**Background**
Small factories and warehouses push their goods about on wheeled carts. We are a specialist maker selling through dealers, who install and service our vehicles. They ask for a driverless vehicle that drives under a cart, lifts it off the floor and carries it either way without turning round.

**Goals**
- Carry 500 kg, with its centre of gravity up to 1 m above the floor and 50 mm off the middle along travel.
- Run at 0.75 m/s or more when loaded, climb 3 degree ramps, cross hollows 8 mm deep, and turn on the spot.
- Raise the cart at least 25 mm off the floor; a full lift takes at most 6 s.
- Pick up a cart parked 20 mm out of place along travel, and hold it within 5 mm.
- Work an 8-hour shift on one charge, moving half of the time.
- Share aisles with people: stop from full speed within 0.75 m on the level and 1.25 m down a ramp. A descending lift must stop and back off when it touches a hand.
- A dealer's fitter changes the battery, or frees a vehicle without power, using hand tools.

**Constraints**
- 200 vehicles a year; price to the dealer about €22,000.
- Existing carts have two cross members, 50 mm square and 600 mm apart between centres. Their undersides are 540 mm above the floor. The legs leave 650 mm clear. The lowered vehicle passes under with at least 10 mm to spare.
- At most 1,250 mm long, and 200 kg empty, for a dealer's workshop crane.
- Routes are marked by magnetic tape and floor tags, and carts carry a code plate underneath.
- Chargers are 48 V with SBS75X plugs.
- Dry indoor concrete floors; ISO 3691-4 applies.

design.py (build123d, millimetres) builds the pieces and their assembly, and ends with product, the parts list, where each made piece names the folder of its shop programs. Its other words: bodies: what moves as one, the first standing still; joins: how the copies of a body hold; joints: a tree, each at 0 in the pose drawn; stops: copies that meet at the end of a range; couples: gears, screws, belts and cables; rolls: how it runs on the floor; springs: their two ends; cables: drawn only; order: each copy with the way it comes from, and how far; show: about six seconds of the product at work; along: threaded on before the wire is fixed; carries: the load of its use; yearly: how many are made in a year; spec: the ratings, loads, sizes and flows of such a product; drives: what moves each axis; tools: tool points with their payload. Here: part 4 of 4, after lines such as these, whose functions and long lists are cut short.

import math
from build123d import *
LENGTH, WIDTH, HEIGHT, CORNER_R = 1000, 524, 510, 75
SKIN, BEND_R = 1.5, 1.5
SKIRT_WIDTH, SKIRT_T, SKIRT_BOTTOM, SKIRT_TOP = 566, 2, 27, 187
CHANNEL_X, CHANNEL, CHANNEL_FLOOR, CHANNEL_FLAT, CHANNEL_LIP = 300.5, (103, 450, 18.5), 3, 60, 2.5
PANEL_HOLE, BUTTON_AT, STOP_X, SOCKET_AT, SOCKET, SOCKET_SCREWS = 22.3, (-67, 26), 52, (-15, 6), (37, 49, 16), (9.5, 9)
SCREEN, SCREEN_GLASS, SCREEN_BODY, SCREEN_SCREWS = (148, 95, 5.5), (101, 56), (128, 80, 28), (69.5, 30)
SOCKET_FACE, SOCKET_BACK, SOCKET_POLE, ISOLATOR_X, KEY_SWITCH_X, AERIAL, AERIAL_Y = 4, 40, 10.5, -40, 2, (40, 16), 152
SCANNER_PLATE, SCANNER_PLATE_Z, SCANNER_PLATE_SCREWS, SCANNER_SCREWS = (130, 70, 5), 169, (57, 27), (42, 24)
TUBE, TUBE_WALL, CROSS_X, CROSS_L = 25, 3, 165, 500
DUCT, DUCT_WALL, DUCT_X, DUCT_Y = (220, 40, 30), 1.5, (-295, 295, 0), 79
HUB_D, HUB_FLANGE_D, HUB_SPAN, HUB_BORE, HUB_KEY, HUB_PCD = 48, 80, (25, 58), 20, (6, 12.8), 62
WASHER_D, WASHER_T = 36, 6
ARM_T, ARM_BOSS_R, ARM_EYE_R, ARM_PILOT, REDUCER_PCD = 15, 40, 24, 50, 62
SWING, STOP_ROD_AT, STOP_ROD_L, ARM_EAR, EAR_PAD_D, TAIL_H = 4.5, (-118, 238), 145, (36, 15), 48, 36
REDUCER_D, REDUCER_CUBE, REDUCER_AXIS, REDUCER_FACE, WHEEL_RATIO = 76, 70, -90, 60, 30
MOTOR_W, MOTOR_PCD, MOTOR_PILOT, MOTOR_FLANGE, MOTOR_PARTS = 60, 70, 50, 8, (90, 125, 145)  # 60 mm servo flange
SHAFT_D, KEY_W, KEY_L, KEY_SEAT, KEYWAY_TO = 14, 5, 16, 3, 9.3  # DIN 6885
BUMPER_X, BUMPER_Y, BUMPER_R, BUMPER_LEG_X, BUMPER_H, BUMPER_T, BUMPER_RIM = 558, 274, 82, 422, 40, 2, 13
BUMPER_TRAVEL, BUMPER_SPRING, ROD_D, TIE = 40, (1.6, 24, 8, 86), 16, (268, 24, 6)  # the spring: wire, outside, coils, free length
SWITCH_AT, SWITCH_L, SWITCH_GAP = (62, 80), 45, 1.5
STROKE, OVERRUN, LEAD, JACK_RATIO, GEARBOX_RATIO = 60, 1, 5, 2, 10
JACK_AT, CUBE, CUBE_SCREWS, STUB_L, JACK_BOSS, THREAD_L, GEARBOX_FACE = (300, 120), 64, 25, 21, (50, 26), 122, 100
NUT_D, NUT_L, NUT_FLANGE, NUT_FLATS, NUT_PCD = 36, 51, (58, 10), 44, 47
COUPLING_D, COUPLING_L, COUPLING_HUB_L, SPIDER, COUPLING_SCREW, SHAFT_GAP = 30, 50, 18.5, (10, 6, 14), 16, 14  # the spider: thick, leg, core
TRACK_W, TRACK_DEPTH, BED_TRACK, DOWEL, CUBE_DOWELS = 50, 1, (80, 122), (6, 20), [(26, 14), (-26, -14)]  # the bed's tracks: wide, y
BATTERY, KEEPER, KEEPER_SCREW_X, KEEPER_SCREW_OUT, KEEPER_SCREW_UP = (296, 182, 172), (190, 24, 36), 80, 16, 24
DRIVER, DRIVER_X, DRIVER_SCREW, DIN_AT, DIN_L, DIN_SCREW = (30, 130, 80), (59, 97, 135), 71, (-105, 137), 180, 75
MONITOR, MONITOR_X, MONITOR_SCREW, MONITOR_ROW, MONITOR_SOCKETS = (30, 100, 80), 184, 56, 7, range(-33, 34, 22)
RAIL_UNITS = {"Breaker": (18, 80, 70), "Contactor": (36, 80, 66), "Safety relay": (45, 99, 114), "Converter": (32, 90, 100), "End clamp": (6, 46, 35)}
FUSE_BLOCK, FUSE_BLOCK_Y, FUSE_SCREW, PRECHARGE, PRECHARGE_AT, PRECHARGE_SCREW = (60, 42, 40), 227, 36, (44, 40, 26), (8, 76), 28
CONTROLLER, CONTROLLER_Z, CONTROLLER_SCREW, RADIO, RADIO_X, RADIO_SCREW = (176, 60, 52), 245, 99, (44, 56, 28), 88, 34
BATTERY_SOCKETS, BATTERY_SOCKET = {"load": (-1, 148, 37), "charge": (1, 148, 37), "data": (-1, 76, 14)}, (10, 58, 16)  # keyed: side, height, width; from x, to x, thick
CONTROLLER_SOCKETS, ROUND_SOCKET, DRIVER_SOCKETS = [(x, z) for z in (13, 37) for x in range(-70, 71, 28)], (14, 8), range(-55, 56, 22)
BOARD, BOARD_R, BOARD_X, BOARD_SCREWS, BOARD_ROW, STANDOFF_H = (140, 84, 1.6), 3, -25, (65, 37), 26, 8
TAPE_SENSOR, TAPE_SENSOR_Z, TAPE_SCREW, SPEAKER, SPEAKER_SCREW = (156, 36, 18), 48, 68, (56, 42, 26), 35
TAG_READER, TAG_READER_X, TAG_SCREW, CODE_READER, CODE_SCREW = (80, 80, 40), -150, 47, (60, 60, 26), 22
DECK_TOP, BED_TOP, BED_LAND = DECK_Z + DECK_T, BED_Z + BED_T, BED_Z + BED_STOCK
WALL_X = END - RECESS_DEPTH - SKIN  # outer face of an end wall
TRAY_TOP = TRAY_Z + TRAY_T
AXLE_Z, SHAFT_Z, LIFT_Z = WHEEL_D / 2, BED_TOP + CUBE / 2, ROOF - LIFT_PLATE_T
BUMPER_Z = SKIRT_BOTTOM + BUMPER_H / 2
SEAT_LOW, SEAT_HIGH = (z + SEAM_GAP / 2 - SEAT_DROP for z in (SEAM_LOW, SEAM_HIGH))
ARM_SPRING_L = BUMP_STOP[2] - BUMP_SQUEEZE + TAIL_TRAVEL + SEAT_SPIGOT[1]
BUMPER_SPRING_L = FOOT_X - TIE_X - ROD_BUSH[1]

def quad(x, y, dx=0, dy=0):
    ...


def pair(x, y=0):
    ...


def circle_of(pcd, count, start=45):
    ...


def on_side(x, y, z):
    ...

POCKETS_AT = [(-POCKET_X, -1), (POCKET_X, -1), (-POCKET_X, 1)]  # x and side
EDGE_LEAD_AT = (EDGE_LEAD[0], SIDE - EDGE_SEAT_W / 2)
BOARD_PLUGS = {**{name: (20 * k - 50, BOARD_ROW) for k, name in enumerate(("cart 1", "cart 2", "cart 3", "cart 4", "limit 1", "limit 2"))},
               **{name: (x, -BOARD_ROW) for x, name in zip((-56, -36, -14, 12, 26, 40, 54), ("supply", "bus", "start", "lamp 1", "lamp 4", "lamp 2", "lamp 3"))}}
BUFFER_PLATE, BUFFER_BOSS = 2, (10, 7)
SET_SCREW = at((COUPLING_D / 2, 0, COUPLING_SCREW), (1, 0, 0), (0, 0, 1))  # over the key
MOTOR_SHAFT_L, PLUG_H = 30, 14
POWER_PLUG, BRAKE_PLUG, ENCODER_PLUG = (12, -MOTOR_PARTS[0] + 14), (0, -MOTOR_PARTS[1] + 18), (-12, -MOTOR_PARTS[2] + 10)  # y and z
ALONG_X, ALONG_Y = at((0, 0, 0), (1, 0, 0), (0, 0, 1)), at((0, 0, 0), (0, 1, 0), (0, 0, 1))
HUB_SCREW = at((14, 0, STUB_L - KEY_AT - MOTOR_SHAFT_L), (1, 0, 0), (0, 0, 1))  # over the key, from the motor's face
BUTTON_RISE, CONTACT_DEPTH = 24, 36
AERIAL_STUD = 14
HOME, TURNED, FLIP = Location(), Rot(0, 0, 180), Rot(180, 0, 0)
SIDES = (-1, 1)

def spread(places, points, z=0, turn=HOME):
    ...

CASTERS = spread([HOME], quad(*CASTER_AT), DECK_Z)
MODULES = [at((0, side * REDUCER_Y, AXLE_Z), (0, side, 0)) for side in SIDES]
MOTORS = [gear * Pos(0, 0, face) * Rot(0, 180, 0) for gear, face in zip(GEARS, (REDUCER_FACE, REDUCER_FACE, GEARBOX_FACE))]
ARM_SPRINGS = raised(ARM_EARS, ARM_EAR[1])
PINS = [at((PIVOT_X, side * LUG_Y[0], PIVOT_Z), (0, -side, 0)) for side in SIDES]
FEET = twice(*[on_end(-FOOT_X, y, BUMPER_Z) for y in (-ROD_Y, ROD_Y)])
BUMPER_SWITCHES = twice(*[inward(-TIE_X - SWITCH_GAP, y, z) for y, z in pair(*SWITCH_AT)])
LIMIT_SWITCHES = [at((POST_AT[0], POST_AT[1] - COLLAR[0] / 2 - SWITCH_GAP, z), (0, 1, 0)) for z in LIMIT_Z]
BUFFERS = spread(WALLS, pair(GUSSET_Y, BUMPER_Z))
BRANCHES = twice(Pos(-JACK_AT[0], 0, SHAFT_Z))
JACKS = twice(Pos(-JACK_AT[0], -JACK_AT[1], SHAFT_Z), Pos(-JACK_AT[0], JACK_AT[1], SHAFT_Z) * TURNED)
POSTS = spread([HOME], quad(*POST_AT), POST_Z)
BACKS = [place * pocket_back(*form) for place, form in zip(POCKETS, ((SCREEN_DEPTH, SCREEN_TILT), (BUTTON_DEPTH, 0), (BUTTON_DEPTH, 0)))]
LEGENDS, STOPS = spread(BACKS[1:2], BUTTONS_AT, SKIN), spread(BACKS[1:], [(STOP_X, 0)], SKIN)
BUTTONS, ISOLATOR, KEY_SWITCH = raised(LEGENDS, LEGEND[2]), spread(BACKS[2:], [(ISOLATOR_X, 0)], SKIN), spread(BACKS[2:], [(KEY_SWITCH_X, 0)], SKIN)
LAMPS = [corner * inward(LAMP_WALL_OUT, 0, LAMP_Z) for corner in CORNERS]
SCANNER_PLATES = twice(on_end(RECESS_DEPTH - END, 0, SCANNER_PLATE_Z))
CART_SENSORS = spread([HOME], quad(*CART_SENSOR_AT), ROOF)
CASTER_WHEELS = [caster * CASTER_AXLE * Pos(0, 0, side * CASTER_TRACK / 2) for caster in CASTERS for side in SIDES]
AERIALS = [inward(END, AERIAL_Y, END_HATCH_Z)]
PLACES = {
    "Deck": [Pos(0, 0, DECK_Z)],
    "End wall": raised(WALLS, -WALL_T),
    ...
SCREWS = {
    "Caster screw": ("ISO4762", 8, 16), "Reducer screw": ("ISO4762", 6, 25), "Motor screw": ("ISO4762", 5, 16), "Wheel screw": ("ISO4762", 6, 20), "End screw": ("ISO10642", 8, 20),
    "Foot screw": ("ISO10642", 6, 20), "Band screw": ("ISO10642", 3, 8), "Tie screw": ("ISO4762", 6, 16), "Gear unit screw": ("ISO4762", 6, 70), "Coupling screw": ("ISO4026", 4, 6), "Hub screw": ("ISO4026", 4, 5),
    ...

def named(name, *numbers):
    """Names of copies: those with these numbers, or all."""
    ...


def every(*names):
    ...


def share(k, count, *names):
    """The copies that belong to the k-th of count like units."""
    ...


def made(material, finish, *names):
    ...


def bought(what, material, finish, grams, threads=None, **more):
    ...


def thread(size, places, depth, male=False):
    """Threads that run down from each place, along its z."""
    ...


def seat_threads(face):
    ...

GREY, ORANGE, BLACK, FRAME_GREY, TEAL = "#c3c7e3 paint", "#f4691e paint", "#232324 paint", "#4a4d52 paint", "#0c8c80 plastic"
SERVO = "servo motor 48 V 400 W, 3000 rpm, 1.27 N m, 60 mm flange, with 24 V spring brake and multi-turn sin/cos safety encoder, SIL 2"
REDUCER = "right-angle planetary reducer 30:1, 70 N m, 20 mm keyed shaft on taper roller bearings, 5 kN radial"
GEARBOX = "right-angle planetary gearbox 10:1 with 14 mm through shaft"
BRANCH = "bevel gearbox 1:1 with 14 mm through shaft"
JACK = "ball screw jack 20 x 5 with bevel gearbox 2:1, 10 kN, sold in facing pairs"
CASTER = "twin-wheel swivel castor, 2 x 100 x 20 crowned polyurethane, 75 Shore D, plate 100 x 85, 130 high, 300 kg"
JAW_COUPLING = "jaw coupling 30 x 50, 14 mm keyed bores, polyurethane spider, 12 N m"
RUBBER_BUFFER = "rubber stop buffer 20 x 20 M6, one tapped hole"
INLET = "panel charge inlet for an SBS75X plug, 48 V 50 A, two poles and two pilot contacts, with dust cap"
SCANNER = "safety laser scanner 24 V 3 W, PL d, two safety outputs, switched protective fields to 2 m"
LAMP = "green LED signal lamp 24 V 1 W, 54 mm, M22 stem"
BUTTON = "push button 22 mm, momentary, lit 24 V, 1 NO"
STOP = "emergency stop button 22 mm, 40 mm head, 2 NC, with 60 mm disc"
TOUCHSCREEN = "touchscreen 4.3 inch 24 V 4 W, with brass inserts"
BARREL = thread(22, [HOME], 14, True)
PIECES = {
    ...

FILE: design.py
    **made("FR4", "green plastic", "IO board"),
    **{name: {"bought": f"{kind} M{size}x{length}", "finish": "blackened steel" if name in ("Cover screw", "Hood screw") else "zinc steel"} for name, (kind, size, length) in SCREWS.items()},
    "Stop rod": {"bought": f"ROD M10x{STOP_ROD_L}"}, "Rod nut": {"bought": "ISO4035 M10"}, "Socket nut": {"bought": "ISO4032 M3"}, "Ledge nut": {"bought": "CLINCH M5"},
    "Caster washer": {"bought": "ISO7089 M8"}, "Centre plate nut": {"bought": "CLINCH M3"}, "Pocket nut": {"bought": "CLINCH M4"}, "Apron nut": {"bought": "CLINCH M4"},
    "Hood washer": {"bought": "ISO7089 M6", "finish": "blackened steel"}, "Gear unit dowel": {"bought": f"ISO2338 {DOWEL[0]}x{DOWEL[1]}"},
    "Rebound nut": bought("self-locking flange nut M10, DIN 6927", "steel", "zinc steel", 14, thread(10, [FLIP], 11.4)),
    "Cover bracket washer": bought("thick washer DIN 7349 M6, 17 x 3", "mild steel", "zinc steel", 4.6),
    "Belt washer": bought("thick washer DIN 7349 M5, 15 x 2", "mild steel", "zinc steel", 2.4),
    "Buffer plate": bought(RUBBER_BUFFER, "steel", "zinc steel", 6, thread(6, [FLIP], BUFFER_BOSS[1] - 1)), "Buffer rubber": bought(RUBBER_BUFFER, "rubber", "black rubber", 6),
    "Coupling hub": bought(JAW_COUPLING, "aluminium", "aluminium", 32, thread(4, [SET_SCREW], COUPLING_D / 2 - KEYWAY_TO)), "Coupling spider": bought(JAW_COUPLING, "polyurethane", "red plastic", 4),
    "Cable duct": bought("open slotted cable duct 40 x 30, self-adhesive", "PVC", "grey plastic", 40),
    "Bush": bought("flanged sintered bush 18 E7 x 24 r7 x 18, flange 30 x 3", "sintered bronze", "bronze", 29),
    "Pivot shim": bought("shim ring 18 x 25 x 1, steel, DIN 988", "steel", "bright steel", 1.9),  # picked from 0.2 to 2 to fill the fork as welded
    "Spring pin": bought("slotted spring pin ISO 8752 4 x 30, heavy duty, 11.24 kN", "spring steel", "blackened steel", 1.77),
    "Bump stop": bought("hollow polyurethane bump stop 35 x 40 for a 10 mm rod, 95 Shore A", "TPU", "black rubber", 29),
    "Rebound washer": bought("rubber washer 28 x 5 for a 10 mm rod, 80 Shore A", "rubber NR", "black rubber", 3),
    "Key": bought("parallel key DIN6885 A 5 x 5 x 16, steel C45", "steel C45", "bright steel", 2.9),
    "Grommet": bought("rubber grommet for a 30 mm hole, 8 mm panel", "rubber", "black rubber", 5, flexible=True),
    "Cable bush": bought("snap-in cable bush for a 20 mm hole, 11 long", "PA6", "black plastic", 2),
    "Cable tie": bought("cable tie 4.8 x 120, PA66", "PA6", "black plastic", 1, flexible=True),
    "Standoff": bought("male-female hexagon standoff M3 x 8 + 6, brass", "brass", "brass", 1.6, thread(3, [HOME], 6, True) + thread(3, [Pos(0, 0, STANDOFF_H)], 6)),
    "Switch nut": bought("lock nut M12 x 1", "brass", "nickel", 4, thread(12, [Pos(0, 0, 4)], 4)),
    "Panel nut": bought("panel nut M22 x 1.5", "PA6", "grey plastic", 2, thread(22, [Pos(0, 0, 5)], 5)),
    "Rod bush": bought("long linear ball bush LMK16LUU, 16 x 28 x 70, square flange 37", "bearing steel", "ground steel", 190),
    "Ball bush": bought("long linear ball bush LMF25LUU, 25 x 40 x 112, round flange 62, 1560 N", "bearing steel", "ground steel", 540),
    "Caster plate": bought(CASTER, "steel", "zinc steel", 500), "Caster fork": bought(CASTER, "steel", "zinc steel", 550),
    "Caster core": bought(CASTER, "aluminium", "aluminium", 200), "Caster tread": bought(CASTER, "polyurethane", TEAL, 65),
    "Motor case": bought(SERVO, "aluminium", "black paint", 420), "Motor stator": bought(SERVO, "copper", "copper", 520), "Motor rotor": bought(SERVO, "steel", "bright steel", 420),
    "Motor brake": bought(SERVO, "steel", "dark grey paint", 450), "Motor encoder": bought(SERVO, "PA6", "black plastic", 90),
    "Reducer case": bought(REDUCER, "aluminium", "black paint", 1900, thread(6, spread([HOME], circle_of(REDUCER_PCD, 4)), 14) + seat_threads(Pos(0, 0, REDUCER_AXIS) * ALONG_X * Pos(0, 0, REDUCER_FACE))),
    "Reducer input": bought(REDUCER, "steel", "bright steel", 150, thread(4, [Pos(0, 0, REDUCER_FACE) * HUB_SCREW], 4.5)),
    "Reducer output": bought(REDUCER, "steel", "bright steel", 500, thread(8, [Pos(0, 0, HUB_SPAN[1] - 1)], 19)),
    "Reducer bearing": bought(REDUCER, "bearing steel", "ground steel", 115), "Reducer seal": bought(REDUCER, "rubber NBR", "black rubber", 8),
    "Gearbox case": bought(GEARBOX, "aluminium", "black paint", 1400, seat_threads(ALONG_Y * Pos(0, 0, GEARBOX_FACE))),
    "Gearbox input": bought(GEARBOX, "steel", "bright steel", 190, thread(4, [Pos(0, 0, GEARBOX_FACE) * HUB_SCREW], 4.5)), "Gearbox shaft": bought(GEARBOX, "steel", "bright steel", 170),
    "Branch case": bought(BRANCH, "aluminium", "#3465a4 paint", 650), "Branch input": bought(BRANCH, "steel", "bright steel", 90), "Branch shaft": bought(BRANCH, "steel", "bright steel", 170),
    "Jack case": bought(JACK, "aluminium", "#3465a4 paint", 700), "Jack input": bought(JACK, "steel", "bright steel", 60), "Jack bearing": bought(JACK, "bearing steel", "ground steel", 66),
    "Jack screw A": bought(JACK, "bearing steel", "bright steel", 420), "Jack screw B": bought(JACK, "bearing steel", "bright steel", 460),
    "Jack nut": bought(JACK, "bearing steel", "grey steel", 340, thread(6, spread([HOME], circle_of(NUT_PCD, 4)), NUT_FLANGE[1])),
    "Proximity switch": bought("inductive proximity switch M12, 24 V, 4 mm range", "brass", "nickel", 25, thread(12, [HOME], SWITCH_L, True)),
    "Bumper switch": bought("fail-safe inductive switch M12, 24 V, PL d, two safety outputs, 4 mm range", "brass", "nickel", 25, thread(12, [HOME], SWITCH_L, True)),
    "Safety edge": bought("safety edge 10 x 10, self-adhesive, supplied as a mitred frame, 24 V, 8k2 end resistor, trips at 15 N, 4 mm overtravel", "TPE", "#c3c7e3 rubber", 220),
    "Cart sensor": bought("photoelectric sensor M12 with dome, 24 V", "brass", "chrome", 22, thread(12, [HOME], 26, True)),
    "Scanner": bought(SCANNER, "aluminium", "black plastic", 260), "Scanner window": bought(SCANNER, "PC", "#0f7078 plastic", 4),
    "Lamp base": bought(LAMP, "PA6", "black plastic", 20, thread(22, [HOME], 16, True)), "Lamp lens": bought(LAMP, "PC", "#14f08c plastic", 35),
    "Button body": bought(BUTTON, "zinc", "chrome", 45, BARREL), "Start cap": bought(BUTTON, "PC", "#1fe896 plastic", 3), "Reset cap": bought(BUTTON, "PC", "#9a22ea plastic", 3),
    "Stop body": bought(STOP, "PA6", "#1557d0 plastic", 45, BARREL), "Stop head": bought(STOP, "PC", "#e2fbec plastic", 12),
    "Isolator": bought("battery isolator key switch 48 V 63 A, 22 mm hole", "PA6", "black plastic", 110, thread(22, [Pos(0, 0, 12)], 13, True)),
    "Key switch": bought("panel key switch 22 mm, 24 V, 3 positions, spring return, 2 NO", "zinc", "chrome", 60, BARREL),
    "Legend plate": bought("blank legend plate 30 x 45 for a 22 mm button", "ABS", "black plastic", 1),
    "Charge socket": bought(INLET, "PC", "#1e6cec plastic", 50), "Socket cap": bought(INLET, "rubber", "#1e6cec plastic", 12),
    "Screen": bought(TOUCHSCREEN, "ABS", "#8d8d8b plastic", 260, thread(3, spread([HOME], quad(*SCREEN_SCREWS), 0, FLIP), 4.5)), "Screen glass": bought(TOUCHSCREEN, "glass", "#3e3e3f plastic", 15),
    "Code reader": bought("2D code reader 24 V 3 W with ring light", "aluminium", "#b9b9b4 paint", 180, thread(4, spread([HOME], pair(CODE_SCREW), 0, FLIP), 8)),
    "Battery": bought("lithium iron phosphate battery 48 V 30 Ah, 60 A, with fuses, protection board and thermistor", "steel", "#24467a paint", 16000,
                      thread(5, [on_side(x, 0, z) for x, z in pair(KEEPER_SCREW_X, KEEPER_SCREW_UP)], 10)),
    "Driver": bought("servo driver 48 V, 12 A rated, 30 A peak, CANopen, two-channel safe torque off, 24 V logic supply, brake output that drops on any fault, ready contact, built-in brake resistor", "aluminium", "black paint", 420),
    "Speed monitor": bought("safe speed monitor 24 V 4 W, PL d, for three sin/cos encoders with loop-through: safe stop 1, safely limited speed, safe direction", "PA6", "yellow plastic", 260),
    "DIN rail": bought("top-hat rail EN 60715 35 x 7.5", "steel", "zinc steel", 65),
    "Breaker": bought("circuit breaker 60 V DC 32 A, curve C", "PA6", "white plastic", 120),
    "Contactor": bought("DC contactor 60 V 63 A, 24 V coil with diode, mirror contact", "PA6", "grey plastic", 260),
    "Safety relay": bought("configurable safety relay 24 V, PL e, 32 inputs, 8 safety outputs, 2 relay outputs and a bus for the speed monitor", "PA6", "yellow plastic", 320),
    "Converter": bought("DC converter 48 V to 24 V 5 A, fused", "aluminium", "aluminium", 380),
    "Fuse block": bought("blade fuse block 58 V 80 A, two buses and a minus bar, with fuses 3 x 20 A and 2 x 5 A", "PA6", "black plastic", 130),
    "Precharge relay": bought("precharge relay 60 V with 22 ohm resistor, 24 V coil with diode", "aluminium", "aluminium", 90),
    "End clamp": bought("end clamp for a 35 mm rail", "PA6", "grey plastic", 8),
    "Controller": bought("vehicle controller 24 V 10 W with inertial unit, CAN, RS-485 and Ethernet", "aluminium", "dark grey paint", 650),
    "Radio": bought("Wi-Fi client 24 V 2 W", "aluminium", "black paint", 110),
    "Aerial": bought("Wi-Fi puck aerial 40 x 16, 2.4 and 5 GHz, M12 stud", "ABS", "black plastic", 30, thread(12, [HOME], AERIAL_STUD, True)),
    "Speaker": bought("voice alarm speaker 24 V 3 W", "ABS", "black plastic", 70),
    "Tag reader": bought("RFID floor tag reader 24 V 2 W", "ABS", "black plastic", 220),
    "Tape sensor": bought("magnetic tape guide sensor 24 V 1 W, 16 points", "aluminium", "black paint", 180),
}
for name, size, places, depth in (("Arm ear", 10, [FLIP], ARM_EAR[1]), ("Weld bush", 6, [HOME], TUBE)):
    PIECES[name]["threads"] = thread(size, places, depth)

# ---------------------------------------------------------------- Bodies and joints

HANDS, ENDS = ("right", "left"), ("front", "rear")
JACK_SCREWS = ["Jack screw A-1", "Jack screw B-1", "Jack screw B-2", "Jack screw A-2"]
COUPLING_PIECES, CASTER_PIECES = ("Coupling hub", "Coupling spider"), ("Caster plate", "Caster fork", "Caster core", "Caster tread")
BODIES = {"chassis": ["Deck-1"]}
JOINTS, COUPLES = [], []


def joint(name, kind, on, body, origin, axis, **more):
    BODIES[name] = body
    JOINTS.append({"name": name, "type": kind, "on": on, "moves": name, "at": list(origin), "axis": list(axis), **more})


def geared(follows, drive, ratio, *between):
    COUPLES.append({"follows": follows, "drive": drive, "ratio": ratio, "between": list(between), "unit": True})


X, Y, UP, DOWN = (1, 0, 0), (0, 1, 0), (0, 0, 1), (0, 0, -1)
for k, hand in enumerate(HANDS):
    n = k + 1
    joint(f"{hand} suspension", "hinge", "chassis", share(k, 2, "Swing arm", "Arm ear", "Stop rod", "Rod nut", "Bump stop", "Rebound washer", "Rebound nut", "Reducer case", "Reducer bearing", "Reducer seal", "Reducer screw")
          + share(k, 3, "Motor case", "Motor stator", "Motor brake", "Motor encoder", "Motor screw") + share(k, 2, "Bush tube", "Bush"), PINS[k].position, Y, range=[-SWING, SWING])
    joint(f"{hand} wheel", "hinge", f"{hand} suspension", share(k, 2, "Reducer output", "Wheel hub", "Wheel rim", "Wheel tread", "Wheel screw") + share(k, 6, "End washer", "End screw"), MODULES[k].position, Y)
    joint(f"{hand} rotor", "hinge", f"{hand} suspension", [f"Motor rotor-{n}", f"Reducer input-{n}", f"Hub screw-{n}"], MOTORS[k].position, X)
    geared(f"{hand} rotor", f"{hand} wheel", -SIDES[k] * WHEEL_RATIO, f"Reducer input-{n}", f"Reducer output-{n}")
for k, caster in enumerate(CASTERS):
    joint(f"caster swivel {k + 1}", "hinge", "chassis", share(k, 4, "Caster fork"), caster.position, UP)
for k, wheel in enumerate(CASTER_WHEELS):
    joint(f"caster wheel {k + 1}", "hinge", f"caster swivel {k // 2 + 1}", share(k, 8, "Caster core", "Caster tread"), wheel.position, Y)
BUMPER_PIECES = ("Bumper band", "Bumper plate", "Bumper web", "Bumper pad", "Bumper foot", "Foot screw", "Band screw", "Bumper rod", "Bumper tie", "Tie screw")
for k, end in enumerate(ENDS):
    joint(f"{end} bumper", "slide", "chassis", share(k, 2, *BUMPER_PIECES), (SIDES[k] * WALL_X, 0, BUMPER_Z), (-SIDES[k], 0, 0), range=[0, BUMPER_TRAVEL])
joint("lift", "slide", "chassis", every("Jack nut", "Level shim", "Stop tube", "Cable strap", "Nut sleeve", "Sleeve screw", "Guide post", "Stop collar", "Collar screw", "Lift plate", "Lift rail", "Reader strap", "Lift plate screw", "Post screw", "Code reader",
      "Reader screw", "Hood wall", "Hood top", "Hood cup", "Hood washer", "Hood screw", "Channel", "Channel screw", "Cart sensor", "Centre plate", "Window", "Centre plate nut", "Centre plate screw")
      + named("End washer")[2:] + named("End screw")[2:] + named("Switch nut")[12:16] + named("Weld bush")[8:] + named("Cable tie")[:3], (0, 0, LIFT_Z), UP, range=[0, STROKE])
# The motor drives the lift; the couples run the other way, and each names one mesh, so those of the rear branch box and of jacks 2 and 4 are left out
for k, jack in enumerate(JACKS):
    joint(f"jack screw {k + 1}", "hinge", "chassis", [JACK_SCREWS[k]], jack.position, UP)
    geared(f"jack screw {k + 1}", "lift", -360 / LEAD, JACK_SCREWS[k], f"Jack nut-{k + 1}")
for k, end in enumerate(ENDS):
    joint(f"{end} cross shaft", "hinge", "chassis", share(k, 2, "Branch shaft", "Jack input") + share(k + 2, 4, *COUPLING_PIECES, "Coupling screw"), BRANCHES[k].position, Y)
    geared(f"{end} cross shaft", f"jack screw {2 * k + 1}", -JACK_RATIO, f"Jack input-{2 * k + 1}", JACK_SCREWS[2 * k])
joint("main shaft", "hinge", "chassis", every("Gearbox shaft", "Link shaft", "Key", "Branch input") + share(0, 2, *COUPLING_PIECES, "Coupling screw"), (0, 0, SHAFT_Z), X)
geared("main shaft", "front cross shaft", -1, "Branch input-1", "Branch shaft-1")
joint("lift rotor", "hinge", "chassis", ["Motor rotor-3", "Gearbox input-1", "Hub screw-3"], MOTORS[2].position, Y)
geared("lift rotor", "main shaft", -GEARBOX_RATIO, "Gearbox input-1", "Gearbox shaft-1")


def joined(kind, first, second):
    """Each copy of second is joined to its share of first."""
    return [[first[k * len(first) // len(second)], copy, kind] for k, copy in enumerate(second)]


def welded(first, *seconds):  # MIG on the frames, TIG stitches on the covers
    return [join for second in seconds for join in joined("weld", named(first), named(second))]


JOINS = (welded("Deck", "End wall", "Rail", "Deck rib", "Wall gusset", "Pivot lug", "Spring seat") + welded("Rail", "Deck rib") + welded("End wall", "Wall gusset") + welded("Lift bed", "Upright") + welded("Bed spine", "Lift bed") + joined("weld", named("Rail", 1, 2, 2, 1), named("Upright"))
         + joined("weld", named("Rail", 1, 2, 1, 2), named("Cross tube", 1, 1, 2, 2)) + welded("Swing arm", "Bush tube", "Arm ear") + joined("press", named("Bush tube"), named("Bush"))
         + joined("press", named("Pivot lug", 1, 3), named("Spring pin")) + [join for piece in ("Bump stop", "Rebound washer") for join in joined("press", named("Stop rod"), named(piece))]
         + joined("press", named("Bed spine") + named("Lift bed", 1, 2, 1, 1, 2, 2), named("Gear unit dowel"))
         + welded("Bumper band", "Bumper plate", "Bumper web") + welded("Bumper web", "Bumper pad")
         + joined("weld", named("Bumper plate", 1, 1, 3, 3), named("Bumper pad")) + joined("weld", named("Bumper plate", 2, 2, 4, 4), named("Bumper pad"))
         + joined("weld", named("Lift rail", 1, 2, 1, 2), named("Lift plate", 1, 1, 2, 2)) + welded("Reader strap", "Lift rail")
         + joined("weld", named("Cable strap"), named("Lift rail", 1, 2, 1, 2)) + joined("weld", named("Cross tube"), named("Weld bush")[:8]) + joined("weld", named("Lift rail"), named("Weld bush")[8:])
         + joined("tie", named("Cable strap", 1) + named("Reader strap") + named("Cable strap", 2) + named("End panel"), named("Cable tie"))
         + welded("Hood top", "Hood wall", "Hood cup") + joined("press", named("Hood top"), named("Centre plate nut")) + [["Centre plate-1", "Window-1", "glue"]]
         + welded("Belt", "Side frame", "End frame", "Screen pocket", "Button pocket", "Lamp shelf", "Belt lug", "Edge seat") + welded("Lamp wall", "Lamp shelf") + welded("Edge seat", "Lamp wall")
         + joined("glue", named("Safety edge"), named("Edge seat")) + joined("press", named("Edge seat"), named("Apron nut")) + welded("Apron", "Apron lug")
         + joined("weld", every("Screen pocket", "Button pocket"), named("Pocket cheek")) + joined("press", every("Screen pocket", "Button pocket"), named("Pocket nut"))
         + [["Skirt half-1", "Skirt half-2", "weld"]] + welded("Skirt half", "Ledge") + [join for piece in ("Skirt spacer", "Skirt rib") for join in joined("weld", named("Skirt half", 1, 2, 2, 1), named(piece))]
         + joined("weld", named("Skirt half"), named("Hump", 1, 2, 1, 2)) + joined("press", named("Ledge", 2, 3, 4, 1), named("Ledge nut"))
         + welded("Recess wall", "Recess plate") + joined("overmould", named("Wheel rim"), named("Wheel tread"))
         + joined("snap", named("DIN rail"), every(*RAIL_UNITS)) + joined("glue", named("Deck"), named("Cable duct")) + [["Charge socket-1", "Socket cap-1", "press"]] + joined("snap", named("End wall"), named("Cable bush")))

# ---------------------------------------------------------------- Order of assembly


def put(copies, way=UP, travel=40):
    return [{"put": list(copies), "from": [round(v, 4) for v in way], "travel": travel}]


def fit(copies, travel=40, sign=1):
    """Each copy comes in along its own z."""
    ways = {}
    for copy in copies:
        name, _, number = copy.rpartition("-")
        ways.setdefault(tuple(round(sign * v, 4) for v in Plane(PLACES[name][int(number) - 1]).z_dir), []).append(copy)
    return [step for way, same in ways.items() for step in put(same, way, travel)]


def aside(name, steps, way, travel):
    return [{"group": name, "steps": steps}] + put(["@" + name], way, travel)


def first(copy):
    return [{"put": [copy]}]


def servo(k, travel=60):
    return put(share(k, 3, "Motor case", "Motor stator", "Motor rotor", "Motor brake", "Motor encoder"), -Plane(MOTORS[k]).z_dir, travel) + fit(share(k, 3, "Motor screw")) + fit(share(k, 3, "Hub screw"), 25)


def drive_module(k):
    n, out, mine = k + 1, (0, SIDES[k], 0), lambda *names: share(k, 2, *names)
    steps = (first(f"Swing arm-{n}") + put([f"Bush tube-{n}"], out, 60) + put(mine("Arm ear"), out) + fit(mine("Bush"))
             + put(mine("Reducer case", "Reducer input", "Reducer output", "Reducer bearing", "Reducer seal"), -Vector(out), 80) + fit(mine("Reducer screw")) + servo(k)
             + fit(mine("Stop rod")) + fit(mine("Rod nut")) + fit(mine("Wheel hub")) + fit([f"End washer-{n}"]) + fit([f"End screw-{n}"])
             + aside(f"{HANDS[k]} wheel", first(f"Wheel rim-{n}") + [{"put": [f"Wheel tread-{n}"], "in_place": "poured"}], out, 60)  # it is injected round the rim
             + fit(mine("Wheel screw")) + fit(mine("Bump stop"), STOP_ROD_L) + fit(mine("Arm spring"), STOP_ROD_L))
    return (aside(f"{HANDS[k]} drive", steps, DOWN, 180) + put(mine("Pivot shim"), DOWN) + fit(mine("Pivot pin"), 100, -1) + put(mine("Spring pin"), X)
            + fit(mine("Rebound washer"), 24) + fit(mine("Rebound nut"), 24))

def lift_half(k):
    out, mine = (SIDES[k], 0, 0), lambda *names: share(k, 2, *names)
    steps = (put(share(2 * k, 8, *COUPLING_PIECES), out) + aside(f"{ENDS[k]} link", first(f"Link shaft-{k + 1}") + fit(mine("Key")), out, 40) + put(share(2 * k + 1, 8, *COUPLING_PIECES), out)
             + [{"put": mine("Branch case", "Branch input", "Branch shaft"), "path": [[SIDES[k] * (STUB_L + 1), 0, 0], [0, 0, 120]]}])
    for j in (2 * k, 2 * k + 1):
        way = (0, math.copysign(1, JACKS[j].position.Y), 0)
        steps += put(share(j + 4, 8, *COUPLING_PIECES), way) + put(share(j, 4, "Jack case", "Jack input", "Jack bearing", "Jack nut") + [JACK_SCREWS[j]], way)
    return steps


def end_fittings(k):
    n, out, mine = k + 1, (SIDES[k], 0, 0), lambda *names: share(k, 2, *names)
    bumper = first(f"Bumper band-{n}") + put(mine("Bumper plate"), -Vector(out), 150) + put(mine("Bumper web"), -Vector(out), 120) + fit(mine("Bumper pad"))
    for j in (2 * k + 1, 2 * k + 2):
        bumper += aside(f"bumper rod {j}", first(f"Bumper rod-{j}") + fit([f"Bumper foot-{j}"]) + fit([f"Foot screw-{j}"]), -Vector(out), 120)
    bumper += fit(mine("Band screw")) + fit(mine("Bumper spring"), 170)
    units = (fit(["Controller-1"]) + fit(named("Unit screw", 15, 16)), fit(["Radio-1"]) + fit(named("Unit screw", 17, 18)) + fit(named("Standoff")) + fit(["IO board-1"]) + fit(named("Board screw")))[k]
    return (aside(f"{ENDS[k]} bumper", bumper, out, 120) + put(mine("Bumper tie"), DOWN, 70) + fit(mine("Tie screw"), 20)
            + aside(f"{ENDS[k]} recess", first(f"Recess wall-{n}") + put([f"Recess plate-{2 * k + 1}"], DOWN) + put([f"Recess plate-{2 * k + 2}"]), out, 40)
            + fit(mine("Scanner plate"), 90) + fit(mine("Scanner plate screw")) + fit(mine("Cable bush"), 15) + put(mine("Scanner", "Scanner window"), out, 90) + fit(mine("Scanner screw"))
            + aside(f"{ENDS[k]} panel", first(f"End panel-{n}") + units, out, 80) + fit(named("Bracket screw", 1 + 2 * k, 2 + 2 * k)))


def panel(k, name, steps):
    return aside(name.lower(), first(f"{name}-1") + steps, (0, POCKETS_AT[k][1], 0), 90)


def stop_button(n):
    return put([f"Stop body-{n}", f"Stop head-{n}"], Plane(STOPS[n - 1]).z_dir, 60) + fit([f"Panel nut-{n + 2}"], 50)


# Every screw and nut goes in with medium threadlocker, but for the rebound nuts and those of the hatches, the keeper and the hood.
ORDER = (
    # the chassis is welded, faced, drilled and coated
    first("Deck-1") + put(every("Pivot lug", "Spring seat"), DOWN) + put(named("Rail")) + fit(named("End wall")) + put(named("Upright")) + put(named("Cross tube")) + put(named("Weld bush")[:8]) + put(named("Lift bed")) + put(["Bed spine-1"]) + put(named("Deck rib")) + put(named("Wall gusset"), DOWN)
    + fit(named("Rod bush"), 70) + fit(named("Rod bush screw"), 20) + put(named("Grommet"), DOWN, 20)
    + [step for k, buffer in enumerate(BUFFERS) for step in put(share(k, 4, "Buffer plate", "Buffer rubber"), Plane(buffer).z_dir)] + fit(named("Buffer screw"), 20)
    + [{"put": share(k, 3, "Cable duct"), "path": [[0, 0, TRAY_TOP - DECK_TOP], [-x, 0, 0], [0, 0, 100]]} for k, x in enumerate(DUCT_X[:2])] + put(share(2, 3, "Cable duct"), UP, 150)
    # running gear
    + fit(["Tag reader-1"]) + fit(named("Unit screw", 21, 22)) + drive_module(0) + drive_module(1)
    + [step for k in range(4) for step in put(share(k, 4, *CASTER_PIECES), DOWN)] + fit(named("Caster washer"), 10) + fit(named("Caster screw"), 20)
    # trays
    + aside("power tray", first("Power tray-1") + put(every("Driver", "Speed monitor", "Fuse block", "Precharge relay", "DIN rail")) + fit(named("Unit screw")[:14])
            + [step for unit in every(*RAIL_UNITS) for step in put([unit])], UP, 100)
    + put(["Battery tray-1"], (0, -1, 0), 230) + fit(named("Tray screw"))
    # lift train, with all nuts at one height
    + put(every("Gearbox case", "Gearbox input", "Gearbox shaft")) + servo(2) + lift_half(0) + lift_half(1) + fit(named("Gear unit dowel"), 150) + fit(named("Gear unit screw"), 80) + fit(named("Coupling screw"), 10)
    + fit(every("Shaft guard", "Coupling guard"), 60) + fit(named("Guard screw"), 12) + fit(named("Level shim"), 80) + fit(named("Nut sleeve"), 80) + fit(named("Sleeve screw")) + fit(named("Ball bush")) + fit(named("Ball bush screw"), 20) + fit(named("Guide post"), 200)
    + [{"put": [copy], "path": [[0, 0, -2 * WASHER_T], [0, math.copysign(WIDTH / 2, post.position.Y), 0]]} for copy, post in zip(named("End washer")[2:], POSTS)] + fit(named("End screw")[2:], 30)
    + fit(named("Stop collar"), 190) + fit(named("Collar screw"), 12) + fit(named("Stop tube"), 180)
    + aside("limit switches", first("Limit bracket-1") + fit(named("Proximity switch"), 50) + fit(named("Switch nut")[8:12], 30), UP, 180) + fit(named("Bracket screw", 5, 6), 15)
    # ends
    + fit(named("Bumper switch"), 50, -1) + fit(named("Switch nut")[:8], SWITCH_L) + fit(named("Tape sensor")) + fit(named("Tape sensor screw")) + fit(["Speaker-1"]) + fit(named("Unit screw", 19, 20))
    + end_fittings(0) + end_fittings(1)
    # covers: the brackets are shimmed to height from the lift bed; they slide to the skirt, and the belt is centred on it, before their screws are tightened
    + put(named("Cover shim")) + put(named("Cover bracket"))
    + aside("skirt", first("Skirt half-1") + put(["Skirt half-2"], X) + put(named("Ledge")) + fit(named("Ledge nut"), 10) + put(named("Hump")) + put(named("Skirt rib"), DOWN, 170) + fit(named("Skirt spacer"), 20, -1), UP, 500)
    + fit(named("Cover screw")) + fit(named("Cover bracket washer"), 10) + fit(named("Cover bracket screw"), 20)
    + aside("belt", first("Belt-1") + fit(every("Side frame", "End frame"), 20, -1) + put(named("Belt lug"), DOWN, 20)
            + [step for k, lamp in enumerate(LAMPS) for piece in ("Lamp shelf", "Lamp wall") for step in put(share(k, 4, piece), -Plane(lamp).z_dir)]
            + [step for k, pocket in enumerate(every("Screen pocket", "Button pocket")) for step in put([pocket], (0, -POCKETS_AT[k][1], 0), 20) + put(share(k, 3, "Pocket cheek"), (0, -POCKETS_AT[k][1], 0))] + fit(named("Pocket nut"), 10)
            + [step for k, end in enumerate(ENDS) for step in aside(f"{end} edge seat", first(f"Edge seat-{k + 1}") + fit(share(k, 2, "Apron nut"), 10), UP, 80)], UP, 380)
    + fit(named("Belt washer"), 10) + fit(named("Belt screw"), 15) + fit(["Aerial-1"]) + fit(["Switch nut-17"], 18)
    + [step for k, lamp in enumerate(LAMPS) for step in put(share(k, 4, "Lamp base", "Lamp lens"), Plane(lamp).z_dir, 50)] + fit(named("Panel nut")[5:9], 18)
    + panel(0, "Screen panel", put(every("Screen", "Screen glass"), Plane(BACKS[0]).z_dir) + fit(named("Screen screw")))
    + panel(1, "Button panel", fit(named("Legend plate")) + put(["Button body-1", "Reset cap-1"], (0, -1, 0), 60) + put(["Button body-2", "Start cap-1"], (0, -1, 0), 60) + fit(named("Panel nut", 1, 2), 50) + stop_button(1)
            + fit(every("Charge socket", "Socket cap"), 60) + fit(named("Socket screw")) + fit(named("Socket nut")))
    + panel(2, "Stop panel", stop_button(2) + fit(["Key switch-1"], 60) + fit(["Isolator-1"], 60, -1) + fit(named("Panel nut", 5, 10), 50)) + fit(named("Panel screw"))
    + put(["Safety edge-1"], UP, 160) + [step for k, end in enumerate(ENDS) for step in aside(f"{end} apron", first(f"Apron-{k + 1}") + put(share(k, 2, "Apron lug"), DOWN), UP, 160)] + fit(named("Apron screw"), 10)
    + put(["Battery-1"], (0, -1, 0), 240) + put(["Battery keeper-1"], (0, -1, 0)) + fit(named("Keeper screw") + named("Bracket screw", 7, 8), 15)
    # what rises: the frame's screws are tightened last, with the lift down
    + aside("lift frame", first("Lift plate-1") + put(named("Lift rail"), DOWN) + put(["Lift plate-2"]) + put(every("Reader strap", "Cable strap"), DOWN) + put(named("Weld bush")[8:])
            + put(["Code reader-1"]) + fit(named("Reader screw")) + fit(named("Cart sensor")) + fit(named("Switch nut")[12:16]), UP, 60)
    + fit(every("Lift plate screw", "Post screw")) + [{"put": named("Cable tie"), "in_place": "tied"}]
    + aside("hood", first("Hood top-1") + put(["Hood wall-1"], DOWN) + put(named("Hood cup"), DOWN) + fit(named("Centre plate nut")) + put(named("Channel")) + fit(named("Channel screw")), UP, 180)
    + fit(named("Hood washer")) + fit(named("Hood screw"))
    + aside("centre plate", first("Centre plate-1") + put(["Window-1"], DOWN), UP, 20) + fit(named("Centre plate screw"))
    + fit(every("Side hatch", "End hatch")) + fit(named("Hatch screw")))

# ---------------------------------------------------------------- Cables

def port(place, x=0, y=0, z=0, way=UP):
    """Where a lead leaves a placed piece, and which way."""
    plane = Plane(place)
    return plane.from_local_coords((x, y, z)), plane.from_local_coords(way) - plane.origin


def rail_port(name, side, y=0, z=26, copy=0):
    """A terminal in the -x or +x end of a unit on the DIN rail."""
    return port(PLACES[name][copy], side * RAIL_UNITS[name][1] / 2, y, z, (side, 0, 0))


def board_port(name):
    return port(PLACES["IO board"][0], *BOARD_PLUGS[name], BOARD[2])


def barrel_port(place, x=0):
    return port(place, x, 0, -CONTACT_DEPTH, DOWN)


def relay_port(side, column, row):
    """The safety relay's terminals stand in rows at both its ends."""
    return rail_port("Safety relay", side, 8 * column, 13 + 16 * row)


def fuse_back(x, z):
    return port(PLACES["Fuse block"][0], x, -FUSE_BLOCK[1] / 2, z, (0, -1, 0))


def fuse_end(side, y, z):
    return port(PLACES["Fuse block"][0], side * FUSE_BLOCK[0] / 2, y, z, (side, 0, 0))


def precharge_port(x):
    return port(PLACES["Precharge relay"][0], x, PRECHARGE[1] / 2, 13, Y)


def battery_port(name, z=0):
    side, height, _ = BATTERY_SOCKETS[name]
    return port(PLACES["Battery"][0], side * BATTERY_SOCKET[1], -BATTERY_SOCKET[2] / 2, height + z, (side, 0, 0))


def charge_port(x):
    return port(PLACES["Charge socket"][0], x, -SOCKET[1] / 4, -SOCKET_BACK, DOWN)


def switch_port(place):
    return port(place, z=-SWITCH_L, way=DOWN)


def driver_port(k, socket, x=0, y=0):
    return port(PLACES["Driver"][k], x, DRIVER_SOCKETS[socket] + y, DRIVER[2] + 8)


def monitor_port(socket, side=0):
    """Side 1 takes an encoder's lead, and side -1 passes it on to the driver."""
    return port(PLACES["Speed monitor"][0], side * MONITOR_ROW, MONITOR_SOCKETS[socket], MONITOR[2] + 8)


def controller_port(socket):
    return port(PLACES["Controller"][0], CONTROLLER_SOCKETS[socket][0], CONTROLLER[1] / 2 + ROUND_SOCKET[1], CONTROLLER_SOCKETS[socket][1], Y)


def motor_ports(k):
    """Power, encoder and brake: rearward on the wheel motors, upward on the lift's."""
    plugs = ((POWER_PLUG[0] - 3, POWER_PLUG[1], 12), (*ENCODER_PLUG, 9), (*BRAKE_PLUG, 8))
    return [port(MOTORS[k], (MOTOR_W + PLUG_H) / 2, y, z - half, DOWN) if k < 2 else port(MOTORS[k], MOTOR_W / 2 + PLUG_H, y, z, X) for y, z, half in plugs]


def lead(d, colour, start, end, route, body="chassis"):
    """Each word of the route runs to a coordinate (a bare letter: the end's); its corner is rounded, to r if it has one.
    A lead from a moving body hangs free from the word before ~ to the word after it."""
    # The ducts and the ties at the lift's loops are drawn; the ties in the holes of the power tray and the end panels, and the plugs on the leads, are left out
    points, radii, free = [start[0]], [0], None
    for word in route.split():
        if word == "~":
            free = len(points) - 1
            continue
        moves = {move[0]: float(move[1:] or getattr(end[0], move[0].upper())) for move in word.split(",")}
        points.append(Vector(*(moves.get(axis, value) for axis, value in zip("xyz", points[-1]))))
        radii.append(moves.get("r", BEND * d))
    points.append(end[0])
    ways = [(b - a).normalized() for a, b in zip(points, points[1:])]
    through = [(0, points[0], ways[0])]
    for k in range(1, len(ways)):
        if free is not None and k in (free, free + 1):
            through.append((k, points[k], ways[k - (k == free)]))
        else:
            back = radii[k] * math.tan(math.radians(ways[k - 1].get_angle(ways[k])) / 2)
            through += [(k, points[k] - ways[k - 1] * back, ways[k - 1]), (k, points[k] + ways[k] * back, ways[k])]
    through.append((len(ways), points[-1], ways[-1]))
    through = through[:1] + [b for a, b in zip(through, through[1:]) if (b[1] - a[1]).length > 0.05]
    return {"d": d, "finish": f"{colour} rubber", "through": [[body if free is not None and k <= free else "chassis", [round(v, 2) for v in p], [round(v, 3) for v in way]] for k, p, way in through]}


BEND = 3.5  # radius over diameter

# Rails
#   48 V, 32 A   battery (30 Ah, 60 A) - breaker - isolator - fuse block, bus B - contactor 1 - contactor 2 - fuse block, bus A; red and black, 6 mm2
#                bus A feeds each driver through a 20 A fuse, 2 x 2.5 mm2; bus B feeds the converter and the precharge relay through 5 A fuses
#                the precharge relay fills the drivers through 22 ohm for 0.5 s before the contactors close
#                the three motors draw 28 A at rated torque; the wheels peak at 37 A for 2 s, and the lift runs only at rest
#   48 V, 15 A   charge socket - battery; 2 x 6 mm2
#   24 V, 5 A    converter - controller, IO board, safety relay, and through the relay the speed monitor, the drivers' logic, scanners and brakes; blue; the load is 3.5 A
#   5 V, 0.1 A   regulator on the IO board
# Motors
#   lift motor, brake             driver 1 (12 A, 30 A peak, with brake resistor); orange 4 x 1.5 mm2, thin orange
#   right wheel motor, brake      driver 2; orange, thin orange, with a loop at the swing arm
#   left wheel motor, brake       driver 3; orange, thin orange, with a loop at the swing arm
#   three safety encoders         speed monitor, which passes each signal on to its driver; green
#   each brake's 24 V runs through a contact of the safety relay and then its driver's brake output, so that either sets it:
#   a driver that trips, or loses its fuse, is braked before the hood has sunk 0.2 mm
# The stop circuit: all in two channels, straight to the safety relay; yellow
#   three drivers                 torque-off, 24 V and the brake's feed from the relay, ready contacts back to it: one fault stops all three
#   speed monitor                 on the relay's bus. The relay picks the scanners' field by the speed and direction that it measures, and mutes them only under 0.2 m/s;
#                                 too much speed for the field, or a ramp that lags by 0.1 s, gives torque off and brakes at once
#   two scanners                  the drives ramp down, then torque off and brakes; the contactors stay in, and it goes on when the field is clear
#   two stop buttons, four bumper switches      torque off, brakes and both contactors at once, until the reset button is pressed
#   safety edge                   wheels off and braked until the reset. The contactors stay in: a sinking hood stops and rises to the top by itself,
#                                 and the monitor cuts the lift and sets its brake if it goes on down
#   charge socket's pilot contacts      a plug bridges them, charging or not: torque off, brakes and both contactors, until it is out and the reset button is pressed
#   contactors                    coils from the relay, mirror contacts back to it: a welded one bars the reset
#   key switch                    held left, it frees the wheel brakes, with the torque off, to push the vehicle away; held right, it raises the hood,
#                                 with the safety edge pressed too, and the monitor allows no other way. Nothing frees the lift's brake without torque
#   controller                    reads the relay's state and asks for a scanner field; it can neither mute one nor hold the drives on
# Other loads and inputs
#   drivers, battery, IO board    controller, on CAN and RS-485; violet
#   two tape sensors, tag reader, code reader (loop at the lift), screen, radio, speaker    controller; grey, each with its 24 V
#   two lift limit switches, four cart sensors (loops at the lift)    IO board J3 to J8; grey
#   start button, four lamps      IO board J9 to J13; grey
CABLES = [
    # 48 V
    lead(6, "red", battery_port("load", 8), rail_port("Breaker", 1, 0, 40), "x-168 y-40 x-36 z316 y z"),
    lead(6, "black", battery_port("load", -8), fuse_end(-1, -2, 20), "x-160 y24 z272 x-52 y z"),
    lead(6, "red", rail_port("Breaker", -1), barrel_port(ISOLATOR[0], -5), "x-184 z188 y164 z x"),
    lead(6, "red", barrel_port(ISOLATOR[0], 5), fuse_end(-1, 10, 20), "y176 z312 x-56 y z"),
    lead(6, "red", fuse_back(0, 26), rail_port("Contactor", 1), "y"),
    lead(6, "red", rail_port("Contactor", -1, -8), rail_port("Contactor", -1, 8, copy=1), "x-168 y"),
    lead(6, "red", rail_port("Contactor", 1, copy=1), fuse_back(-20, 26), "x"),
    lead(4, "red", fuse_back(20, 13), precharge_port(12), ""),
    lead(4, "red", precharge_port(4), fuse_back(12, 13), ""),
    lead(4, "red", fuse_back(12, 34), rail_port("Converter", 1, 8, 34), "y"),
    lead(4, "black", fuse_back(20, 34), rail_port("Converter", 1, 0, 34), "y"),
    lead(4, "red", fuse_end(1, 2, 29), driver_port(0, 5, -3), "x z312 y"),
    lead(4, "black", fuse_end(1, 2, 17), driver_port(0, 5, 3), "x z312 y"),
    lead(4, "red", fuse_end(1, 10, 29), driver_port(1, 5, -3), "x z312 y"),
    lead(4, "black", fuse_end(1, 10, 17), driver_port(1, 5, 3), "x z312 y"),
    lead(4, "red", fuse_end(1, 18, 29), driver_port(2, 5, -3), "x z312 y"),
    lead(4, "black", fuse_end(1, 18, 17), driver_port(2, 5, 3), "x z312 y"),
    lead(6, "red", charge_port(-SOCKET_POLE), battery_port("charge", -8), "y-172 x188 y z"),
    lead(6, "black", charge_port(SOCKET_POLE), battery_port("charge", 8), "y-156 z y"),
    # motors, encoders and brakes; driver 1 lifts
    lead(8, "orange", motor_ports(2)[0], driver_port(0, 0), "z364 y x"),
    lead(6, "green", motor_ports(2)[1], monitor_port(2, 1), "z360 y x"),
    lead(4, "orange", motor_ports(2)[2], driver_port(0, 1), "z352 x y"),
    lead(8, "orange", motor_ports(0)[0], driver_port(1, 0), "x200 ~ x256,y-40,z126 z244 x156 y z324 x", "right suspension"),
    lead(6, "green", motor_ports(0)[1], monitor_port(0, 1), "x210 ~ x244,y-40,z126 z212 x y64 z316 y", "right suspension"),
    lead(4, "orange", motor_ports(0)[2], driver_port(1, 1), "x205 ~ x250,y-33,z126 z236 x156 y76 x116 z312 y x", "right suspension"),
    lead(8, "orange", motor_ports(1)[0], driver_port(2, 0), "x205 ~ x244,y40,z126 z264 y147 z324 x y", "left suspension"),
    lead(6, "green", motor_ports(1)[1], monitor_port(1, 1), "x210 ~ x256,y40,z126 z244 y z316 x", "left suspension"),
    lead(4, "orange", motor_ports(1)[2], driver_port(2, 1), "x205 ~ x250,y33,z126 z244 x164 y z312 x", "left suspension"),
    lead(5, "green", monitor_port(2, -1), driver_port(0, 2), "z344 x,y"),
    lead(5, "green", monitor_port(0, -1), driver_port(1, 2), "z332 x,y"),
    lead(5, "green", monitor_port(1, -1), driver_port(2, 2), "z316 x"),
    # 24 V
    lead(5, "blue", rail_port("Converter", -1, -8, 61), controller_port(0), "x-168 y24 x-260 z336 x y"),
    lead(4, "blue", rail_port("Converter", -1, 0, 13), board_port("supply"), "x-172 z252 x-204 z144 x416 y100 z188 y-152 x456 z220 y z"),
    lead(4, "blue", rail_port("Converter", -1, 0, 77), relay_port(-1, 0, 4), "x-170 y"),
    # the stop circuit
    lead(5, "yellow", relay_port(1, 1, 5), driver_port(0, 3), "x-36 z256 x4 y236 x z320 y"),
    lead(5, "yellow", relay_port(1, 0, 5), driver_port(1, 3), "x-36 z256 x40 y z320 x"),
    lead(5, "yellow", relay_port(1, -1, 5), driver_port(2, 3), "x-36 z252 x36 z328 y x"),
    lead(5, "yellow", monitor_port(3), relay_port(1, 2, 5), "z328 x40 z248 y x-36 z"),
    lead(4, "yellow", charge_port(0), relay_port(-1, 1, 1), "y-164 x192 z208 y-40 z x-192 y"),
    lead(4, "yellow", relay_port(-1, 2, 4), rail_port("Contactor", -1, 8, 45), "x-170 y z"),
    lead(4, "yellow", relay_port(-1, 2, 5), rail_port("Contactor", -1, 0, 45, 1), "x-170 y z"),
    lead(3, "yellow", relay_port(1, 2, 0), precharge_port(-12), "x"),
    lead(5, "yellow", port(SCANNER_PLATES[0], z=SCANNER_PLATE[2], way=DOWN), relay_port(-1, -2, 1), "x-384 y x-192 z"),
    lead(5, "yellow", port(SCANNER_PLATES[1], z=SCANNER_PLATE[2], way=DOWN), relay_port(-1, -1, 1), "x396 y56 x-184 z276 y z"),
    lead(4, "yellow", switch_port(BUMPER_SWITCHES[0]), relay_port(-1, 1, 0), "x-480 z120 y100 x-432 z184 y148 x-276 y x-184 z"),
    lead(4, "yellow", switch_port(BUMPER_SWITCHES[1]), relay_port(-1, 2, 0), "x-476 z120 x-432 y144 z152 x-388 y92 x-184 z y"),
    lead(4, "yellow", switch_port(BUMPER_SWITCHES[2]), relay_port(-1, -2, 0), "x476 y116 x448 z144 y152 x412 y x-204 y62 z x-172 y"),
    lead(4, "yellow", switch_port(BUMPER_SWITCHES[3]), relay_port(-1, -1, 0), "x476 z120 x432 y144 z152 x384 y68 x-184 z y"),
    lead(3, "yellow", port(HOME, *EDGE_LEAD_AT, SEAT_HIGH, DOWN), relay_port(1, -2, 5), "z376 y236 x24 z324 y x-44 z"),
    lead(4, "yellow", barrel_port(STOPS[0]), relay_port(-1, -2, 2), "y-164 z228 y-92 z144 x-172 y56 x-204 z284 y x-172 z"),
    lead(4, "yellow", barrel_port(STOPS[1]), relay_port(-1, 1, 3), "y164 z232 x-264 z y"),
    lead(4, "yellow", barrel_port(BUTTONS[0]), relay_port(-1, -1, 2), "y-184 x184 z208 y40 x-172 z y"),
    lead(4, "yellow", barrel_port(KEY_SWITCH[0]), relay_port(-1, 1, 4), "y156 x-264 z316 y z"),
    lead(4, "yellow", controller_port(1), relay_port(-1, -1, 5), "z332 x-264 y z"),
    # data
    lead(5, "violet", controller_port(2), driver_port(0, 4, y=-5), "z344 y76 x-400 x-360,z376 x116 y z320 x"),
    lead(4, "violet", driver_port(0, 4, y=5), driver_port(1, 4, y=5), "z312 x"),
    lead(4, "violet", driver_port(1, 4, y=-5), driver_port(2, 4, y=-5), "z312 x"),
    lead(4, "violet", battery_port("data"), controller_port(4), "x-176 y-200 z332 x-404 y x"),
    lead(4, "violet", board_port("bus"), controller_port(3), "x456 z336 x424 z244 x340 y-92 z164 x-416 y-140 z304 x-480 y-44 x y"),
    lead(5, "grey", port(PLACES["Radio"][0], 0, -15, RADIO[2]), controller_port(6), "x480 y140 x416 z192 y84 x376 z152 x-416 y128 z260 x z304 y"),
    lead(3, "black", port(AERIALS[0], z=-AERIAL_STUD, way=DOWN), port(PLACES["Radio"][0], -14, RADIO[1] / 2 + 8, 18, Y), "x z328 y"),
    lead(5, "grey", port(BACKS[0], z=SKIN - SCREEN_BODY[2], way=DOWN), controller_port(5), "y-205,z260.1 y-164 x y-108 z304 y"),
    lead(4, "grey", port(PLACES["Speaker"][0], SPEAKER[0] / 2, 0, 14, X), controller_port(11), "y-108 z220 x-472 z252 x-436 z304 y x"),
    # guidance
    lead(4, "grey", port(PLACES["Tape sensor"][0], 46, TAPE_SENSOR[1] / 2, 12, Y), controller_port(10), "z84 x-472 z120 x-432 y-128 z304 x y"),
    lead(4, "grey", port(PLACES["Tape sensor"][1], 46, TAPE_SENSOR[1] / 2, 12, Y), controller_port(7), "z120 y108 z184 y144 x408 y76 x376 z152 x-392 z244 x-424 z336 x y"),
    lead(5, "grey", port(PLACES["Tag reader"][0], -TAG_READER[0] / 2, 25, 20, (-1, 0, 0)), controller_port(9), "x-248 y32 z244 x-424 z332 y x"),
    lead(5, "grey", port(PLACES["Code reader"][0], -CODE_READER[0] / 2, 0, 14, (-1, 0, 0)), controller_port(8), "x-60 y-51 x-350 x-385,z467 x-468 y-72 ~ y-140,z497 y-195,r48 z360.5,r48 y-32 x-428 y x", "lift"),
    # switches and lamps
    lead(4, "grey", switch_port(LIMIT_SWITCHES[0]), board_port("limit 1"), "y36 z344 x456 y z"),
    lead(4, "grey", switch_port(LIMIT_SWITCHES[1]), board_port("limit 2"), "y z344 x456 z"),
    lead(4, "grey", port(CART_SENSORS[0], z=-26, way=DOWN), board_port("cart 1"), "z467 x-332 y-54 x466 y0 ~ y120,z497 y180,r52 z360.3,r52 y z", "lift"),
    lead(4, "grey", port(CART_SENSORS[1], z=-26, way=DOWN), board_port("cart 2"), "z467 x-332 y-48 x461 y0 ~ y120,z497 y180,r52 z360.3,r52 y z", "lift"),
    lead(4, "grey", port(CART_SENSORS[2], z=-26, way=DOWN), board_port("cart 3"), "z467 x332 y-42 x456 y0 ~ y120,z497 y180,r52 z360.3,r52 y z", "lift"),
    lead(4, "grey", port(CART_SENSORS[3], z=-26, way=DOWN), board_port("cart 4"), "z467 x332 y-60 x471 y0 ~ y120,z497 y180,r52 z360.3,r52 y z", "lift"),
    lead(4, "grey", barrel_port(BUTTONS[1]), board_port("start"), "y-144 x420 z184 x460 z216 y z"),
    lead(4, "grey", port(LAMPS[0], z=-16, way=DOWN), board_port("lamp 1"), "x-428,y-190 z156 x-384 y-84 x384 y-52 z244 x424 z336 x456 z304 y z"),
    lead(4, "grey", port(LAMPS[1], z=-16, way=DOWN), board_port("lamp 2"), "x-428,y190 z244 y152 x-344 y64 z144 x408 z216 y148 x456 y z"),
    lead(4, "grey", port(LAMPS[2], z=-16, way=DOWN), board_port("lamp 3"), "x428,y190 z x464 y"),
    lead(4, "grey", port(LAMPS[3], z=-16, way=DOWN), board_port("lamp 4"), "x428,y-190 z x460 y"),
    # bonds the lift frame, and through its bare screw seats the hood, to the chassis
    lead(4, "green", port(PLACES["Reader screw"][0], z=4), port(PLACES["Bracket screw"][1], z=5), "z450 y-45 x-350 x-385,z467 x-474 y-72 ~ y-140,z497 y-195,r48 z360.3,r48 y-68 z284 y z", "lift"),
]

product = {
    "name": "Bidirectional lifting AGV",
    "yearly": 200,
    "pieces": PIECES,
    "bodies": BODIES,
    "joins": JOINS,
    "joints": JOINTS,
    "couples": COUPLES,
    "stops": [{"joint": f"{end} bumper", "at": place, "between": between} for k, end in enumerate(ENDS)
              for place, between in ((0, [f"Bumper tie-{k + 1}", f"Rod bush-{2 * k + 1}"]), (BUMPER_TRAVEL, [f"Bumper pad-{2 * k + 1}", f"Buffer rubber-{2 * k + 2}"]))]
    + [{"joint": f"{hand} suspension", "at": place, "between": [f"{piece}-{k + 1}", f"Spring seat-{k + 1}"]} for k, hand in enumerate(HANDS) for place, piece in ((-SWING, "Rebound washer"), (SWING, "Bump stop"))],
    "springs": [{"copy": f"Bumper spring-{k + 1}", "from": [f"{ENDS[k // 2]} bumper", list(foot.position)], "to": ["chassis", list((foot * Pos(0, 0, -BUMPER_SPRING_L)).position)]} for k, foot in enumerate(FEET)]
    + [{"copy": f"Arm spring-{k + 1}", "from": [f"{HANDS[k]} suspension", list(foot.position)], "to": ["chassis", list((foot * Pos(0, 0, ARM_SPRING_L)).position)]} for k, foot in enumerate(ARM_SPRINGS)],
    # Standing: the deck stands on four casters, 298 mm or more from the middle, so even 500 kg on one channel doesn't tip it.
    #   The drivers limit the pull to 1050 N. The brakes give 0.95 to 1.55 m/s2 at full load.
    #   A scanner's stop, on a watched ramp of 0.7 m/s2, takes 0.63 m from full speed with all delays, and 0.62 m if the ramp fails.
    #   Down a 3 degree slope it takes 0.95 m; the 1.3 m field reaches 1.2 m past the bumper.
    #   With the fields muted under a cart, on level floor only, it creeps at 0.15 m/s; from the safe limit of 0.2 m/s it stops in 35 of the bumper's 40 mm.
    # Lift: 20:1 on 5 mm leads at 3000 rpm; the full load takes 0.28 N m at the motor, and the driver limits the force. It stops within 1 mm of the safety edge's trip.
    "drives": [{"joint": f"{hand} wheel", "by": [f"Motor stator-{k + 1}", f"Motor rotor-{k + 1}"], "rated": 34, "peak": 68, "speed": 600, "brake": True} for k, hand in enumerate(HANDS)]
    + [{"joint": "lift", "by": ["Motor stator-3", "Motor rotor-3"], "rated": 8000, "peak": 12000, "speed": 12.5, "brake": True}],
    "tools": [{"on": "Channel-1", "at": [0, 0, HEIGHT + CHANNEL_FLOOR], "payload_kg": 500}],  # both channels share the load
    "carries": [{"on": named("Channel"), "newtons": 4905}],
    "rolls": {"along": [1, 0, 0], "wheels": [[f"{hand} wheel", f"Wheel tread-{k + 1}"] for k, hand in enumerate(HANDS)] + [[f"caster wheel {k}", f"Caster tread-{k}"] for k in range(1, 9)]},
    "cables": CABLES,
    "order": ORDER,
    "show": [{"move": {"roll": -500}, "seconds": 1.5}, {"move": {"lift": STROKE}, "seconds": 2}, {"move": {"roll": 400}, "seconds": 2}, {"move": {"lift": 0}, "seconds": 2}, {"move": {"roll": 0}, "seconds": 1}],
    "spec": {"size": [2 * BUMPER_X, SKIRT_WIDTH, HEIGHT + CHANNEL[2]], "grams": 170000, "volts": 48, "run_hours": 8},
}
